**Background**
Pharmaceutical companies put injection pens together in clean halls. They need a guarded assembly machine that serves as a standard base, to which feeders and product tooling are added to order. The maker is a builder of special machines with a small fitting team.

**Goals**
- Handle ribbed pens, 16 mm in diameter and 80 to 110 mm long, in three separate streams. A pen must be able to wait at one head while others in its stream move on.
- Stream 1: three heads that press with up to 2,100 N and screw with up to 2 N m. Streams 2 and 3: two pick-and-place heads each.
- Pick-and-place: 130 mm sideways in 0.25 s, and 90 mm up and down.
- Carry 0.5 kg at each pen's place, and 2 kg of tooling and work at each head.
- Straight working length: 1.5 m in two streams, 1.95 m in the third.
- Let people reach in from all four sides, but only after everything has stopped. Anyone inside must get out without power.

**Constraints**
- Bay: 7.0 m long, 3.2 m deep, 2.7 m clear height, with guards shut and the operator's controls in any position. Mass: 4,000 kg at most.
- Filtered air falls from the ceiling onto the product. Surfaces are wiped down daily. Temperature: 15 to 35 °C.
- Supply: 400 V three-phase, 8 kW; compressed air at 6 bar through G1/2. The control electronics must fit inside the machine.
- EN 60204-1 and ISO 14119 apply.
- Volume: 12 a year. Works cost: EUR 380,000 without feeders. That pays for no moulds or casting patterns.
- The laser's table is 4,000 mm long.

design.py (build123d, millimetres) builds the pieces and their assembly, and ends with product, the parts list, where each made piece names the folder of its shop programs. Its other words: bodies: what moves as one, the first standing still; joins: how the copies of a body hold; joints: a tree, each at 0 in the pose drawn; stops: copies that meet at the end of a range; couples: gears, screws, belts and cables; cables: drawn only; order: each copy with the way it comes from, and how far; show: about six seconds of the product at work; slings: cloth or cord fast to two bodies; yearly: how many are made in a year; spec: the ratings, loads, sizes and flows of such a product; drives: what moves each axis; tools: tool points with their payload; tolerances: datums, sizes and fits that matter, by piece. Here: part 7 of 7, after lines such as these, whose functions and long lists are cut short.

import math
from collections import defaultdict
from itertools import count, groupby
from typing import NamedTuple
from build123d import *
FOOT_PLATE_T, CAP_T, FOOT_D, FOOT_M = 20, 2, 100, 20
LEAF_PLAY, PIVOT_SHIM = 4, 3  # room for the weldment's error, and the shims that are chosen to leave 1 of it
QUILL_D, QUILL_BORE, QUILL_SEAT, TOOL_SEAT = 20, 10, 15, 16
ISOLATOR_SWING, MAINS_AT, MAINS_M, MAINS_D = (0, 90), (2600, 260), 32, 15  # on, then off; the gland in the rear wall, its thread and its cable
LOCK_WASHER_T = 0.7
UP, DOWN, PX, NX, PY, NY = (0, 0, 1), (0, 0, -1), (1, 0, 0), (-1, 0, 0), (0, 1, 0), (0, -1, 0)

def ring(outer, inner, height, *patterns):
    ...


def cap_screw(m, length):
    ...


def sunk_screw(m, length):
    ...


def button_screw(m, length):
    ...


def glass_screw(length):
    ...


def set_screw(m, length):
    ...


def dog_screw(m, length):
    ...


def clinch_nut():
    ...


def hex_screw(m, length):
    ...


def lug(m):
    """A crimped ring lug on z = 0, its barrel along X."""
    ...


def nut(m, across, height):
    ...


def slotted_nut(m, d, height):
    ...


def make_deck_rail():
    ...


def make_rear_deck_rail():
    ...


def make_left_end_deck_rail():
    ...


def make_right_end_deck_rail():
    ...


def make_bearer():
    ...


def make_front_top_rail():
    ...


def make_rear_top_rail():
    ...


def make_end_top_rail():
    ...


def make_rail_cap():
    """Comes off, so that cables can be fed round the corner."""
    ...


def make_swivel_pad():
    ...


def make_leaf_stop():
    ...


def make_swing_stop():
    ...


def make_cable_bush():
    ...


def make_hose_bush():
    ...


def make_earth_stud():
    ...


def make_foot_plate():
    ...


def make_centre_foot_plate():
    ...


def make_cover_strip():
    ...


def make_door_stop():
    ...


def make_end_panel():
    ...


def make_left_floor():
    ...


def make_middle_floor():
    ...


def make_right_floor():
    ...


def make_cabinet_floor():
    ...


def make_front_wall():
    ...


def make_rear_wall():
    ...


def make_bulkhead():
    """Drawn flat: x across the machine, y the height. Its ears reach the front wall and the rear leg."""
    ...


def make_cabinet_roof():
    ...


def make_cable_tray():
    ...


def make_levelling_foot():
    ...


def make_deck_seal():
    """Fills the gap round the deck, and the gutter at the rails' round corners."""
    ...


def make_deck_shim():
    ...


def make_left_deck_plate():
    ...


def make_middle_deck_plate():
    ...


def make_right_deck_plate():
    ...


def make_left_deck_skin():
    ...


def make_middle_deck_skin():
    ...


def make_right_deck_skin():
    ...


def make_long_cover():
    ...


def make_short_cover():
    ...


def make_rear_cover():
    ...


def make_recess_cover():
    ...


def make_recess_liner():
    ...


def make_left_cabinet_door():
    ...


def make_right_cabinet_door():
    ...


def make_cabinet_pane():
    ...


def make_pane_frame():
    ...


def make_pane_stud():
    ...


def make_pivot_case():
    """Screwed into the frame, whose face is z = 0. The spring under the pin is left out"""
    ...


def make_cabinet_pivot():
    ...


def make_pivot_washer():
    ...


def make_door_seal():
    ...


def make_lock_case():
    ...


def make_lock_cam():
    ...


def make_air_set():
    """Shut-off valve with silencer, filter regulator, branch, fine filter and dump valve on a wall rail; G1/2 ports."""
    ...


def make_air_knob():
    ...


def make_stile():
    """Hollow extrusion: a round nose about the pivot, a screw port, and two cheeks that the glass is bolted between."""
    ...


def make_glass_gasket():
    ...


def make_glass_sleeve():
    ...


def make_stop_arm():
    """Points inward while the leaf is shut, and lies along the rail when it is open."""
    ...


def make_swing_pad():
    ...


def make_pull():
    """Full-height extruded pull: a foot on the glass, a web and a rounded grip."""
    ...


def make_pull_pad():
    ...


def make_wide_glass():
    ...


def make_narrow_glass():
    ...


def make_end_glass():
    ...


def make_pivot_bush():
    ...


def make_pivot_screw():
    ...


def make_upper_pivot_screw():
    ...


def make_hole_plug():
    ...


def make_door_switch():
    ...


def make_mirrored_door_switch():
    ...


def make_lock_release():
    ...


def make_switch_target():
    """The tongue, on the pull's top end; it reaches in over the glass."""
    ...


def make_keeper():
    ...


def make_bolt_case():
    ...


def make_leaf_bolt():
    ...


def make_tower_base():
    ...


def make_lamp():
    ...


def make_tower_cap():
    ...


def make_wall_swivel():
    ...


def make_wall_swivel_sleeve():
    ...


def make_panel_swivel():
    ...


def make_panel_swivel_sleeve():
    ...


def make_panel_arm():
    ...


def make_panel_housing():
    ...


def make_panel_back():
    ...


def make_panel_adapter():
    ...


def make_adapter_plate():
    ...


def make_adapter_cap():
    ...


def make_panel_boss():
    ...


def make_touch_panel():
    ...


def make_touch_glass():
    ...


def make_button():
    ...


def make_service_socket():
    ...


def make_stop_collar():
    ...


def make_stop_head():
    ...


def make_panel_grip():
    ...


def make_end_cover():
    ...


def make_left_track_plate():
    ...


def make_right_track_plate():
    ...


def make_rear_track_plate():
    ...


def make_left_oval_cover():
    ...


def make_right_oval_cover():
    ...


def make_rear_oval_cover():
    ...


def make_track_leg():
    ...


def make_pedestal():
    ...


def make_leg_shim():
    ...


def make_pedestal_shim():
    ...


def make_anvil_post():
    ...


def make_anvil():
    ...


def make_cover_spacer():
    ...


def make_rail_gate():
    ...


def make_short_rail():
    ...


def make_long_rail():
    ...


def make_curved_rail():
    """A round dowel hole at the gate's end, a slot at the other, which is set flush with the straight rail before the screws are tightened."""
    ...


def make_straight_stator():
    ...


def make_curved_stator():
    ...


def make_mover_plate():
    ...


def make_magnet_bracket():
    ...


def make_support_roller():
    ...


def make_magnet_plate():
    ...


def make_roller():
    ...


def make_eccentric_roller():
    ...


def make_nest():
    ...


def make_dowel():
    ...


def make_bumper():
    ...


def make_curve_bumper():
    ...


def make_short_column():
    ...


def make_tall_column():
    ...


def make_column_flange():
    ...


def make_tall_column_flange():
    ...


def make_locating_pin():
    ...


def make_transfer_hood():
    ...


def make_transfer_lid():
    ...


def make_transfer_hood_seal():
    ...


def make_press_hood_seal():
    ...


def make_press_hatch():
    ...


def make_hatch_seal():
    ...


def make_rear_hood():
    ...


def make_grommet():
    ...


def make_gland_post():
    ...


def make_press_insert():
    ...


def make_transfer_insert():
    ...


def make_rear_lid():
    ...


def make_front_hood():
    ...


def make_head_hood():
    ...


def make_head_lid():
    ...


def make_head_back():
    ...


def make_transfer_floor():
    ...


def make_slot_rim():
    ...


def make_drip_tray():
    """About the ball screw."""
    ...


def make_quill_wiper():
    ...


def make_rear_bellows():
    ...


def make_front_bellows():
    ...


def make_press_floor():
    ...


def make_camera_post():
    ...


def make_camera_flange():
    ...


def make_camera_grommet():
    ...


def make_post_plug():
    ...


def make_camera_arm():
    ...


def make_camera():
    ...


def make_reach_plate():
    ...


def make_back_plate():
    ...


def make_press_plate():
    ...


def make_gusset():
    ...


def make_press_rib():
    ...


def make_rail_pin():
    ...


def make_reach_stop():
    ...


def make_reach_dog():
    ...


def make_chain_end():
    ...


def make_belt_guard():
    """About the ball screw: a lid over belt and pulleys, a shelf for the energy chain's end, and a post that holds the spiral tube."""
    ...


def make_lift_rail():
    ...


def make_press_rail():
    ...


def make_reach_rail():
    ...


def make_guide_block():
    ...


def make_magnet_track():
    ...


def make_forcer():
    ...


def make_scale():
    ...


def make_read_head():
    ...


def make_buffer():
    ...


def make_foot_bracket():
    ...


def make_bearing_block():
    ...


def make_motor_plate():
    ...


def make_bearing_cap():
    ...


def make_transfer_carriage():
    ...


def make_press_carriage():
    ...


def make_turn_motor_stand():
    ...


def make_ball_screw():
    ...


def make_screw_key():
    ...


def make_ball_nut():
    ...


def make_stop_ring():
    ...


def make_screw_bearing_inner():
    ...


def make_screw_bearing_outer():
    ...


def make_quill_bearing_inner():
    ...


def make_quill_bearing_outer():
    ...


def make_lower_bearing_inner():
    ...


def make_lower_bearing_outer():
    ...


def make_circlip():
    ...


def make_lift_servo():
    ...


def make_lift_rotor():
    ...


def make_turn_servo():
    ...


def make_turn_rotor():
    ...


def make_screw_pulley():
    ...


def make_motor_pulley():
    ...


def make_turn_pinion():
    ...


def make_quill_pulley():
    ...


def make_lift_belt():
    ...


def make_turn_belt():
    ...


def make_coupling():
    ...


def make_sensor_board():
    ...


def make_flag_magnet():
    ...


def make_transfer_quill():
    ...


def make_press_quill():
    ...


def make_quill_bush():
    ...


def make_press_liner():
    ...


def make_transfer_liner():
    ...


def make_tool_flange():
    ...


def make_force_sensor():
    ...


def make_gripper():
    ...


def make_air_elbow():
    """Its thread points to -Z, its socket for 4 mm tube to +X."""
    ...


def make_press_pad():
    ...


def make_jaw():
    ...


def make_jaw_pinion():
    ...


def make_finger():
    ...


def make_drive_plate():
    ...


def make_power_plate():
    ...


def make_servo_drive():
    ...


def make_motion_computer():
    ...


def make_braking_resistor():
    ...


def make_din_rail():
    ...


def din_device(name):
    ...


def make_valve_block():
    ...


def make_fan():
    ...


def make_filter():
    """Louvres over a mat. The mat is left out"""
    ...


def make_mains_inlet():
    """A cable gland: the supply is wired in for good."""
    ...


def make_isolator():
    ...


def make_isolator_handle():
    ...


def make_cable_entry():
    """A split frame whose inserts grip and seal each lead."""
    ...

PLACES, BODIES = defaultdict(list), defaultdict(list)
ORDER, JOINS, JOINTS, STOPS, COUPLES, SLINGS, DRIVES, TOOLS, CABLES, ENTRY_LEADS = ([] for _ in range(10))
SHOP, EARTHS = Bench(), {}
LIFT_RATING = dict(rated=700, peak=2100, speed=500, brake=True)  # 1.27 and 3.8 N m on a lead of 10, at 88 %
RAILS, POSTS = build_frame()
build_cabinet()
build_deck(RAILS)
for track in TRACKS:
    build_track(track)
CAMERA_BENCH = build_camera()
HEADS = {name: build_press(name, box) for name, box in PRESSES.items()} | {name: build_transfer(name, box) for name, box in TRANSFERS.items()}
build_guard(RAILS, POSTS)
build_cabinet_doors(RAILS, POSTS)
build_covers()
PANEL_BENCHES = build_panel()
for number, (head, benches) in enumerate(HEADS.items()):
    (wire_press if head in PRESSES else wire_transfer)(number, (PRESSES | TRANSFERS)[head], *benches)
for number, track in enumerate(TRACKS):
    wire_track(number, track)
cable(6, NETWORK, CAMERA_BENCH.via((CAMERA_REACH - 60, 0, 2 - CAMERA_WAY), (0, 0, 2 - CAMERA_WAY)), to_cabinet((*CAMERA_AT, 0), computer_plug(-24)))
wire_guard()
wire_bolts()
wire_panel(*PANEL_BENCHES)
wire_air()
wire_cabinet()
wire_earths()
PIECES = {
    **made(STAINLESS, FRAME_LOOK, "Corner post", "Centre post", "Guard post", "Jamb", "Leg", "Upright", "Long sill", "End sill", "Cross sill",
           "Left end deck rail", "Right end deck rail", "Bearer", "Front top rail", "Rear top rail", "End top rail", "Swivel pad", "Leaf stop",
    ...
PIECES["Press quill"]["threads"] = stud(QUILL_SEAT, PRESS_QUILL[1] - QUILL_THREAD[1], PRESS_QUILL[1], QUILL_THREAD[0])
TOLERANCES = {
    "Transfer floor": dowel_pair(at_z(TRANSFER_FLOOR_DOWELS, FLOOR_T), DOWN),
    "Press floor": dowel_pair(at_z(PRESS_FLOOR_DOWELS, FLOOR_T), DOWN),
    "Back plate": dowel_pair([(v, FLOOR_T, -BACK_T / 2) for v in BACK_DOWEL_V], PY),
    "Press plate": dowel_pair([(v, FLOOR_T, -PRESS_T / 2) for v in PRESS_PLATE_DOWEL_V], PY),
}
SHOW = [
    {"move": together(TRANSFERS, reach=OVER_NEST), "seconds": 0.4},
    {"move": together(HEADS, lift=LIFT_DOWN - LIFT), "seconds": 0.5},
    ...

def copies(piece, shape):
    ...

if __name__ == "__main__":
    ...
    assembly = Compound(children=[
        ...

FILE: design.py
        *copies("Left end deck rail", make_left_end_deck_rail()),  # Left end deck rail
        *copies("Right end deck rail", make_right_end_deck_rail()),  # Right end deck rail
        *copies("Bearer", make_bearer()),  # Bearer
        *copies("Front top rail", make_front_top_rail()),  # Front top rail
        *copies("Rear top rail", make_rear_top_rail()),  # Rear top rail
        *copies("End top rail", make_end_top_rail()),  # End top rail
        *copies("Swivel pad", make_swivel_pad()),  # Swivel pad
        *copies("Leaf stop", make_leaf_stop()),  # Leaf stop
        *copies("Swing stop", make_swing_stop()),  # Swing stop
        *copies("Foot plate", make_foot_plate()),  # Foot plate
        *copies("Centre foot plate", make_centre_foot_plate()),  # Centre foot plate
        *copies("Cover strip", make_cover_strip()),  # Cover strip
        *copies("Door stop", make_door_stop()),  # Door stop
        *copies("Deck rail", make_deck_rail()),  # Deck rail
        *copies("Rear deck rail", make_rear_deck_rail()),  # Rear deck rail
        *copies("Long cover", make_long_cover()),  # Long cover
        *copies("Short cover", make_short_cover()),  # Short cover
        *copies("Rear cover", make_rear_cover()),  # Rear cover
        *copies("Recess cover", make_recess_cover()),  # Recess cover
        *copies("Recess liner", make_recess_liner()),  # Recess liner
        *copies("Left deck skin", make_left_deck_skin()),  # Left deck skin
        *copies("Middle deck skin", make_middle_deck_skin()),  # Middle deck skin
        *copies("Right deck skin", make_right_deck_skin()),  # Right deck skin
        *copies("End panel", make_end_panel()),  # End panel
        *copies("Left floor", make_left_floor()),  # Left floor
        *copies("Middle floor", make_middle_floor()),  # Middle floor
        *copies("Right floor", make_right_floor()),  # Right floor
        *copies("Cabinet floor", make_cabinet_floor()),  # Cabinet floor
        *copies("Front wall", make_front_wall()),  # Front wall
        *copies("Rear wall", make_rear_wall()),  # Rear wall
        *copies("Bulkhead", make_bulkhead()),  # Bulkhead
        *copies("Cabinet roof", make_cabinet_roof()),  # Cabinet roof
        *copies("Cable tray", make_cable_tray()),  # Cable tray
        *copies("Head back", make_head_back()),  # Head back
        *copies("Left cabinet door", make_left_cabinet_door()),  # Left cabinet door
        *copies("Right cabinet door", make_right_cabinet_door()),  # Right cabinet door
        *copies("Panel housing", make_panel_housing()),  # Panel housing
        *copies("Panel back", make_panel_back()),  # Panel back
        *copies("Panel boss", make_panel_boss()),  # Panel boss
        *copies("Panel adapter", make_panel_adapter()),  # Panel adapter
        *copies("Adapter plate", make_adapter_plate()),  # Adapter plate
        *copies("Adapter cap", make_adapter_cap()),  # Adapter cap
        *copies("Transfer hood", make_transfer_hood()),  # Transfer hood
        *copies("Transfer lid", make_transfer_lid()),  # Transfer lid
        *copies("Rear hood", make_rear_hood()),  # Rear hood
        *copies("Rear lid", make_rear_lid()),  # Rear lid
        *copies("Front hood", make_front_hood()),  # Front hood
        *copies("Head hood", make_head_hood()),  # Head hood
        *copies("Head lid", make_head_lid()),  # Head lid
        *copies("Press hatch", make_press_hatch()),  # Press hatch
        *copies("Left oval cover", make_left_oval_cover()),  # Left oval cover
        *copies("Right oval cover", make_right_oval_cover()),  # Right oval cover
        *copies("Rear oval cover", make_rear_oval_cover()),  # Rear oval cover
        *copies("End cover", make_end_cover()),  # End cover
        *copies("Track leg", make_track_leg()),  # Track leg
        *copies("Pedestal", make_pedestal()),  # Pedestal
        *copies("Short column", make_short_column()),  # Short column
        *copies("Tall column", make_tall_column()),  # Tall column
        *copies("Column flange", make_column_flange()),  # Column flange
        *copies("Tall column flange", make_tall_column_flange()),  # Tall column flange
        *copies("Camera post", make_camera_post()),  # Camera post
        *copies("Camera flange", make_camera_flange()),  # Camera flange
        *copies("Panel arm", make_panel_arm()),  # Panel arm
        *copies("Transfer quill", make_transfer_quill()),  # Transfer quill
        *copies("Press quill", make_press_quill()),  # Press quill
        *copies("Bearing cap", make_bearing_cap()),  # Bearing cap
        *copies("Anvil post", make_anvil_post()),  # Anvil post
        *copies("Press pad", make_press_pad()),  # Press pad
        *copies("Left deck plate", make_left_deck_plate()),  # Left deck plate
        *copies("Middle deck plate", make_middle_deck_plate()),  # Middle deck plate
        *copies("Right deck plate", make_right_deck_plate()),  # Right deck plate
        *copies("Left track plate", make_left_track_plate()),  # Left track plate
        *copies("Right track plate", make_right_track_plate()),  # Right track plate
        *copies("Rear track plate", make_rear_track_plate()),  # Rear track plate
        *copies("Mover plate", make_mover_plate()),  # Mover plate
        *copies("Magnet bracket", make_magnet_bracket()),  # Magnet bracket
        *copies("Transfer floor", make_transfer_floor()),  # Transfer floor
        *copies("Slot rim", make_slot_rim()),  # Slot rim
        *copies("Drip tray", make_drip_tray()),  # Drip tray
        *copies("Quill wiper", make_quill_wiper()),  # Quill wiper
        *copies("Rear bellows", make_rear_bellows()),  # Rear bellows
        *copies("Front bellows", make_front_bellows()),  # Front bellows
        *copies("Press floor", make_press_floor()),  # Press floor
        *copies("Back plate", make_back_plate()),  # Back plate
        *copies("Reach plate", make_reach_plate()),  # Reach plate
        *copies("Press plate", make_press_plate()),  # Press plate
        *copies("Foot bracket", make_foot_bracket()),  # Foot bracket
        *copies("Bearing block", make_bearing_block()),  # Bearing block
        *copies("Motor plate", make_motor_plate()),  # Motor plate
        *copies("Transfer carriage", make_transfer_carriage()),  # Transfer carriage
        *copies("Press carriage", make_press_carriage()),  # Press carriage
        *copies("Turn motor stand", make_turn_motor_stand()),  # Turn motor stand
        *copies("Tool flange", make_tool_flange()),  # Tool flange
        *copies("Finger", make_finger()),  # Finger
        *copies("Camera arm", make_camera_arm()),  # Camera arm
        *copies("Gusset", make_gusset()),  # Gusset
        *copies("Press rib", make_press_rib()),  # Press rib
        *copies("Gland post", make_gland_post()),  # Gland post
        *copies("Reach stop", make_reach_stop()),  # Reach stop
        *copies("Reach dog", make_reach_dog()),  # Reach dog
        *copies("Belt guard", make_belt_guard()),  # Belt guard
        *copies("Stile", make_stile()),  # Stile
        *copies("Stop arm", make_stop_arm()),  # Stop arm
        *copies("Keeper", make_keeper()),  # Keeper
        *copies("Pane frame", make_pane_frame()),  # Pane frame
        *copies("Pull", make_pull()),  # Pull
        *copies("Drive plate", make_drive_plate()),  # Drive plate
        *copies("Power plate", make_power_plate()),  # Power plate
        *copies("Cabinet pane", make_cabinet_pane()),  # Cabinet pane
        *copies("Sensor board", make_sensor_board()),  # Sensor board
        *copies("Green nest", make_nest()),  # Green nest
        *copies("Blue nest", make_nest()),  # Blue nest
        *copies("Screw key", make_screw_key()),  # Screw key
        *copies("Screw pulley", make_screw_pulley()),  # Screw pulley
        *copies("Nut M3", nut(3, 5.5, 2.4)),  # Nut M3
        *copies("Nut M4", nut(4, 7, 3.2)),  # Nut M4
        *copies("Nut M5", nut(5, 8, 4.7)),  # Nut M5
        *copies("Nut M6", nut(6, 10, 5.2)),  # Nut M6
        *copies("Foot nut", nut(FOOT_M, 30, 10)),  # Foot nut
        *copies("Anvil nut", nut(12, 18, 6)),  # Anvil nut
        *copies("Rail pin", make_rail_pin()),  # Rail pin
        *copies("Locating pin", make_locating_pin()),  # Locating pin
        *copies("Clinch nut", clinch_nut()),  # Clinch nut
        *copies("Glass screw M6x25", glass_screw(25)),  # Glass screw M6x25
        *copies("Security screw M5x16", button_screw(5, 16)),  # Security screw M5x16
        *copies("Dowel", make_dowel()),  # Dowel
        *copies("Bumper", make_bumper()),  # Bumper
        *copies("Curve bumper", make_curve_bumper()),  # Curve bumper
        *copies("Flag magnet", make_flag_magnet()),  # Flag magnet
        *copies("Lower bearing inner", make_lower_bearing_inner()),  # Lower bearing inner
        *copies("Lower bearing outer", make_lower_bearing_outer()),  # Lower bearing outer
        *copies("Circlip", make_circlip()),  # Circlip
        *copies("Levelling foot", make_levelling_foot()),  # Levelling foot
        *copies("Wide glass", make_wide_glass()),  # Wide glass
        *copies("Narrow glass", make_narrow_glass()),  # Narrow glass
        *copies("End glass", make_end_glass()),  # End glass
        *copies("Glass gasket", make_glass_gasket()),  # Glass gasket
        *copies("Glass sleeve", make_glass_sleeve()),  # Glass sleeve
        *copies("Swing pad", make_swing_pad()),  # Swing pad
        *copies("Pivot bush", make_pivot_bush()),  # Pivot bush
        *copies("Pivot screw", make_pivot_screw()),  # Pivot screw
        *copies("Upper pivot screw", make_upper_pivot_screw()),  # Upper pivot screw
        *copies("Pivot shim", ring(18, 12.1, PIVOT_SHIM)),  # Pivot shim
        *copies("Cabinet pivot", make_cabinet_pivot()),  # Cabinet pivot
        *copies("Pivot case", make_pivot_case()),  # Pivot case
        *copies("Pane stud", make_pane_stud()),  # Pane stud
        *copies("Pivot washer", make_pivot_washer()),  # Pivot washer
        *copies("Door seal", make_door_seal()),  # Door seal
        *copies("Deck seal", make_deck_seal()),  # Deck seal
        *copies("Deck shim", make_deck_shim()),  # Deck shim

        *copies("Leg shim", make_leg_shim()),  # Leg shim
        *copies("Pedestal shim", make_pedestal_shim()),  # Pedestal shim
        *copies("Press hood seal", make_press_hood_seal()),  # Press hood seal
        *copies("Transfer hood seal", make_transfer_hood_seal()),  # Transfer hood seal
        *copies("Hatch seal", make_hatch_seal()),  # Hatch seal
        *copies("Hole plug", make_hole_plug()),  # Hole plug
        *copies("Grommet", make_grommet()),  # Grommet
        *copies("Camera grommet", make_camera_grommet()),  # Camera grommet
        *copies("Cable bush", make_cable_bush()),  # Cable bush
        *copies("Hose bush", make_hose_bush()),  # Hose bush
        *copies("Press insert", make_press_insert()),  # Press insert
        *copies("Transfer insert", make_transfer_insert()),  # Transfer insert
        *copies("Press liner", make_press_liner()),  # Press liner
        *copies("Transfer liner", make_transfer_liner()),  # Transfer liner
        *copies("Rail cap", make_rail_cap()),  # Rail cap
        *copies("Earth stud", make_earth_stud()),  # Earth stud
        *copies("Earth lug M4", lug(4)),  # Earth lug M4
        *copies("Earth lug M6", lug(6)),  # Earth lug M6
        *copies("Lock washer M4", ring(8, 4.3, LOCK_WASHER_T)),  # Lock washer M4
        *copies("Lock washer M6", ring(11, 6.4, LOCK_WASHER_T)),  # Lock washer M6
        *copies("Anvil", make_anvil()),  # Anvil
        *copies("Post plug", make_post_plug()),  # Post plug
        *copies("Door switch", make_door_switch()),  # Door switch
        *copies("Mirrored door switch", make_mirrored_door_switch()),  # Mirrored door switch
        *copies("Lock release", make_lock_release()),  # Lock release
        *copies("Bolt case", make_bolt_case()),  # Bolt case
        *copies("Leaf bolt", make_leaf_bolt()),  # Leaf bolt
        *copies("Pull pad", make_pull_pad()),  # Pull pad
        *copies("Switch target", make_switch_target()),  # Switch target
        *copies("Lock case", make_lock_case()),  # Lock case
        *copies("Lock cam", make_lock_cam()),  # Lock cam
        *copies("Tower base", make_tower_base()),  # Tower base
        *copies("Tower cap", make_tower_cap()),  # Tower cap
        *copies("Blue lamp", make_lamp()),  # Blue lamp
        *copies("Green lamp", make_lamp()),  # Green lamp
        *copies("Amber lamp", make_lamp()),  # Amber lamp
        *copies("Red lamp", make_lamp()),  # Red lamp
        *copies("Air set", make_air_set()),  # Air set
        *copies("Air knob", make_air_knob()),  # Air knob
        *copies("Valve block", make_valve_block()),  # Valve block
        *copies("Wall swivel", make_wall_swivel()),  # Wall swivel
        *copies("Wall swivel sleeve", make_wall_swivel_sleeve()),  # Wall swivel sleeve
        *copies("Panel swivel", make_panel_swivel()),  # Panel swivel
        *copies("Panel swivel sleeve", make_panel_swivel_sleeve()),  # Panel swivel sleeve
        *copies("Touch panel", make_touch_panel()),  # Touch panel
        *copies("Touch glass", make_touch_glass()),  # Touch glass
        *copies("Teal button", make_button()),  # Teal button
        *copies("White button", make_button()),  # White button
        *copies("Red button", make_button()),  # Red button
        *copies("Black button", make_button()),  # Black button
        *copies("Stop collar", make_stop_collar()),  # Stop collar
        *copies("Stop head", make_stop_head()),  # Stop head
        *copies("Service socket", make_service_socket()),  # Service socket
        *copies("Button nut", slotted_nut(22, 30, 6)),  # Button nut
        *copies("Panel grip", make_panel_grip()),  # Panel grip
        *copies("Straight stator", make_straight_stator()),  # Straight stator
        *copies("Curved stator", make_curved_stator()),  # Curved stator
        *copies("Short rail", make_short_rail()),  # Short rail
        *copies("Long rail", make_long_rail()),  # Long rail
        *copies("Rail gate", make_rail_gate()),  # Rail gate
        *copies("Curved rail", make_curved_rail()),  # Curved rail
        *copies("Cover spacer", make_cover_spacer()),  # Cover spacer
        *copies("Roller", make_roller()),  # Roller
        *copies("Eccentric roller", make_eccentric_roller()),  # Eccentric roller
        *copies("Support roller", make_support_roller()),  # Support roller
        *copies("Magnet plate", make_magnet_plate()),  # Magnet plate
        *copies("Camera", make_camera()),  # Camera
        *copies("Lift rail", make_lift_rail()),  # Lift rail
        *copies("Press rail", make_press_rail()),  # Press rail
        *copies("Reach rail", make_reach_rail()),  # Reach rail
        *copies("Chain end", make_chain_end()),  # Chain end
        *copies("Guide block", make_guide_block()),  # Guide block
        *copies("Magnet track", make_magnet_track()),  # Magnet track
        *copies("Forcer", make_forcer()),  # Forcer
        *copies("Scale", make_scale()),  # Scale
        *copies("Read head", make_read_head()),  # Read head
        *copies("Buffer", make_buffer()),  # Buffer
        *copies("Stop ring", make_stop_ring()),  # Stop ring
        *copies("Ball screw", make_ball_screw()),  # Ball screw
        *copies("Ball nut", make_ball_nut()),  # Ball nut
        *copies("Screw bearing inner", make_screw_bearing_inner()),  # Screw bearing inner
        *copies("Screw bearing outer", make_screw_bearing_outer()),  # Screw bearing outer
        *copies("Quill bearing inner", make_quill_bearing_inner()),  # Quill bearing inner
        *copies("Quill bearing outer", make_quill_bearing_outer()),  # Quill bearing outer
        *copies("Screw lock nut", slotted_nut(12, 22, 8)),  # Screw lock nut
        *copies("Quill lock nut", slotted_nut(QUILL_SEAT, 25, 6)),  # Quill lock nut
        *copies("Lift servo", make_lift_servo()),  # Lift servo
        *copies("Lift rotor", make_lift_rotor()),  # Lift rotor
        *copies("Turn servo", make_turn_servo()),  # Turn servo
        *copies("Turn rotor", make_turn_rotor()),  # Turn rotor
        *copies("Motor pulley", make_motor_pulley()),  # Motor pulley
        *copies("Turn pinion", make_turn_pinion()),  # Turn pinion
        *copies("Quill pulley", make_quill_pulley()),  # Quill pulley
        *copies("Lift belt", make_lift_belt()),  # Lift belt
        *copies("Turn belt", make_turn_belt()),  # Turn belt
        *copies("Coupling", make_coupling()),  # Coupling
        *copies("Quill bush", make_quill_bush()),  # Quill bush
        *copies("Force sensor", make_force_sensor()),  # Force sensor
        *copies("Gripper", make_gripper()),  # Gripper
        *copies("Air elbow", make_air_elbow()),  # Air elbow
        *copies("Jaw", make_jaw()),  # Jaw
        *copies("Jaw pinion", make_jaw_pinion()),  # Jaw pinion
        *copies("Servo drive", make_servo_drive()),  # Servo drive
        *copies("Motion computer", make_motion_computer()),  # Motion computer
        *copies("Braking resistor", make_braking_resistor()),  # Braking resistor
        *copies("DIN rail", make_din_rail()),  # DIN rail
        *copies("Breaker", din_device("Breaker")),  # Breaker
        *copies("Contactor", din_device("Contactor")),  # Contactor
        *copies("Safety controller", din_device("Safety controller")),  # Safety controller
        *copies("IO terminals", din_device("IO terminals")),  # IO terminals
        *copies("Mains filter", din_device("Mains filter")),  # Mains filter
        *copies("Track supply", din_device("Track supply")),  # Track supply
        *copies("Control supply", din_device("Control supply")),  # Control supply
        *copies("Fuse module", din_device("Fuse module")),  # Fuse module
        *copies("Terminal row", din_device("Terminal row")),  # Terminal row
        *copies("Fan", make_fan()),  # Fan
        *copies("Filter", make_filter()),  # Filter
        *copies("Isolator", make_isolator()),  # Isolator
        *copies("Isolator handle", make_isolator_handle()),  # Isolator handle
        *copies("Cable entry", make_cable_entry()),  # Cable entry
        *copies("Mains inlet", make_mains_inlet()),  # Mains inlet
        *copies("Inlet nut", nut(MAINS_M, 36, 6)),  # Inlet nut
        *copies("Button screw M4x10", button_screw(4, 10)),  # Button screw M4x10
        *copies("Button screw M4x12", button_screw(4, 12)),  # Button screw M4x12
        *copies("Button screw M4x16", button_screw(4, 16)),  # Button screw M4x16
        *copies("Button screw M5x10", button_screw(5, 10)),  # Button screw M5x10
        *copies("Button screw M5x16", button_screw(5, 16)),  # Button screw M5x16
        *copies("Button screw M5x20", button_screw(5, 20)),  # Button screw M5x20
        *copies("Dog screw M4x8", dog_screw(4, 8)),  # Dog screw M4x8
        *copies("Dog screw M5x12", dog_screw(5, 12)),  # Dog screw M5x12
        *copies("Dog screw M8x16", dog_screw(8, 16)),  # Dog screw M8x16
        *copies("Hex screw M5x12", hex_screw(5, 12)),  # Hex screw M5x12
        *copies("Screw M3x8", cap_screw(3, 8)),  # Screw M3x8
        *copies("Screw M3x12", cap_screw(3, 12)),  # Screw M3x12
        *copies("Screw M3x16", cap_screw(3, 16)),  # Screw M3x16
        *copies("Screw M4x8", cap_screw(4, 8)),  # Screw M4x8
        *copies("Screw M4x10", cap_screw(4, 10)),  # Screw M4x10
        *copies("Screw M4x12", cap_screw(4, 12)),  # Screw M4x12
        *copies("Screw M4x16", cap_screw(4, 16)),  # Screw M4x16
        *copies("Screw M4x20", cap_screw(4, 20)),  # Screw M4x20
        *copies("Screw M4x45", cap_screw(4, 45)),  # Screw M4x45
        *copies("Screw M4x60", cap_screw(4, 60)),  # Screw M4x60
        *copies("Screw M5x12", cap_screw(5, 12)),  # Screw M5x12
        *copies("Screw M5x16", cap_screw(5, 16)),  # Screw M5x16
        *copies("Screw M5x20", cap_screw(5, 20)),  # Screw M5x20
        *copies("Screw M5x30", cap_screw(5, 30)),  # Screw M5x30
        *copies("Screw M5x60", cap_screw(5, 60)),  # Screw M5x60
        *copies("Screw M6x12", cap_screw(6, 12)),  # Screw M6x12
        *copies("Screw M6x16", cap_screw(6, 16)),  # Screw M6x16
        *copies("Screw M6x20", cap_screw(6, 20)),  # Screw M6x20
        *copies("Screw M6x25", cap_screw(6, 25)),  # Screw M6x25
        *copies("Screw M6x35", cap_screw(6, 35)),  # Screw M6x35
        *copies("Screw M6x40", cap_screw(6, 40)),  # Screw M6x40
        *copies("Screw M8x25", cap_screw(8, 25)),  # Screw M8x25
        *copies("Screw M8x30", cap_screw(8, 30)),  # Screw M8x30
        *copies("Screw M8x35", cap_screw(8, 35)),  # Screw M8x35
        *copies("Screw M8x140", cap_screw(8, 140)),  # Screw M8x140
        *copies("Screw M10x35", cap_screw(10, 35)),  # Screw M10x35
        *copies("Set screw M3x5", set_screw(3, 5)),  # Set screw M3x5
        *copies("Set screw M4x6", set_screw(4, 6)),  # Set screw M4x6
        *copies("Set screw M5x8", set_screw(5, 8)),  # Set screw M5x8
        *copies("Set screw M8x10", set_screw(8, 10)),  # Set screw M8x10
        *copies("Sunk screw M3x12", sunk_screw(3, 12)),  # Sunk screw M3x12
        *copies("Sunk screw M3x16", sunk_screw(3, 16)),  # Sunk screw M3x16
        *copies("Sunk screw M4x16", sunk_screw(4, 16)),  # Sunk screw M4x16
        *copies("Sunk screw M5x16", sunk_screw(5, 16)),  # Sunk screw M5x16
        *copies("Sunk screw M5x20", sunk_screw(5, 20)),  # Sunk screw M5x20
        *copies("Sunk screw M5x25", sunk_screw(5, 25)),  # Sunk screw M5x25
        *copies("Sunk screw M6x25", sunk_screw(6, 25)),  # Sunk screw M6x25
        *copies("Sunk screw M6x30", sunk_screw(6, 30)),  # Sunk screw M6x30
        *copies("Sunk screw M6x35", sunk_screw(6, 35)),  # Sunk screw M6x35
    ])

product = {
    "name": "Guarded assembly machine",
    "yearly": 12,
    "pieces": PIECES,
    "tolerances": TOLERANCES,
    "bodies": dict(BODIES),
    "joins": JOINS,
    "joints": JOINTS,
    "stops": STOPS,
    "couples": COUPLES,
    "slings": SLINGS,
    "drives": DRIVES,
    "tools": TOOLS,
    "cables": CABLES,
    "order": ORDER,
    "show": SHOW,
    "spec": {
        "grams": 3500000,
        "volts": 400,
        "watts": 8000,
        "mates": [["Air set-1", "G1/2"]],
        "loads": [{"on": on, "newtons": LIFT_RATING["peak"], "way": list(way)} for on, way in (("Anvil-1", DOWN), ("Press pad-1", UP))],
    },
}
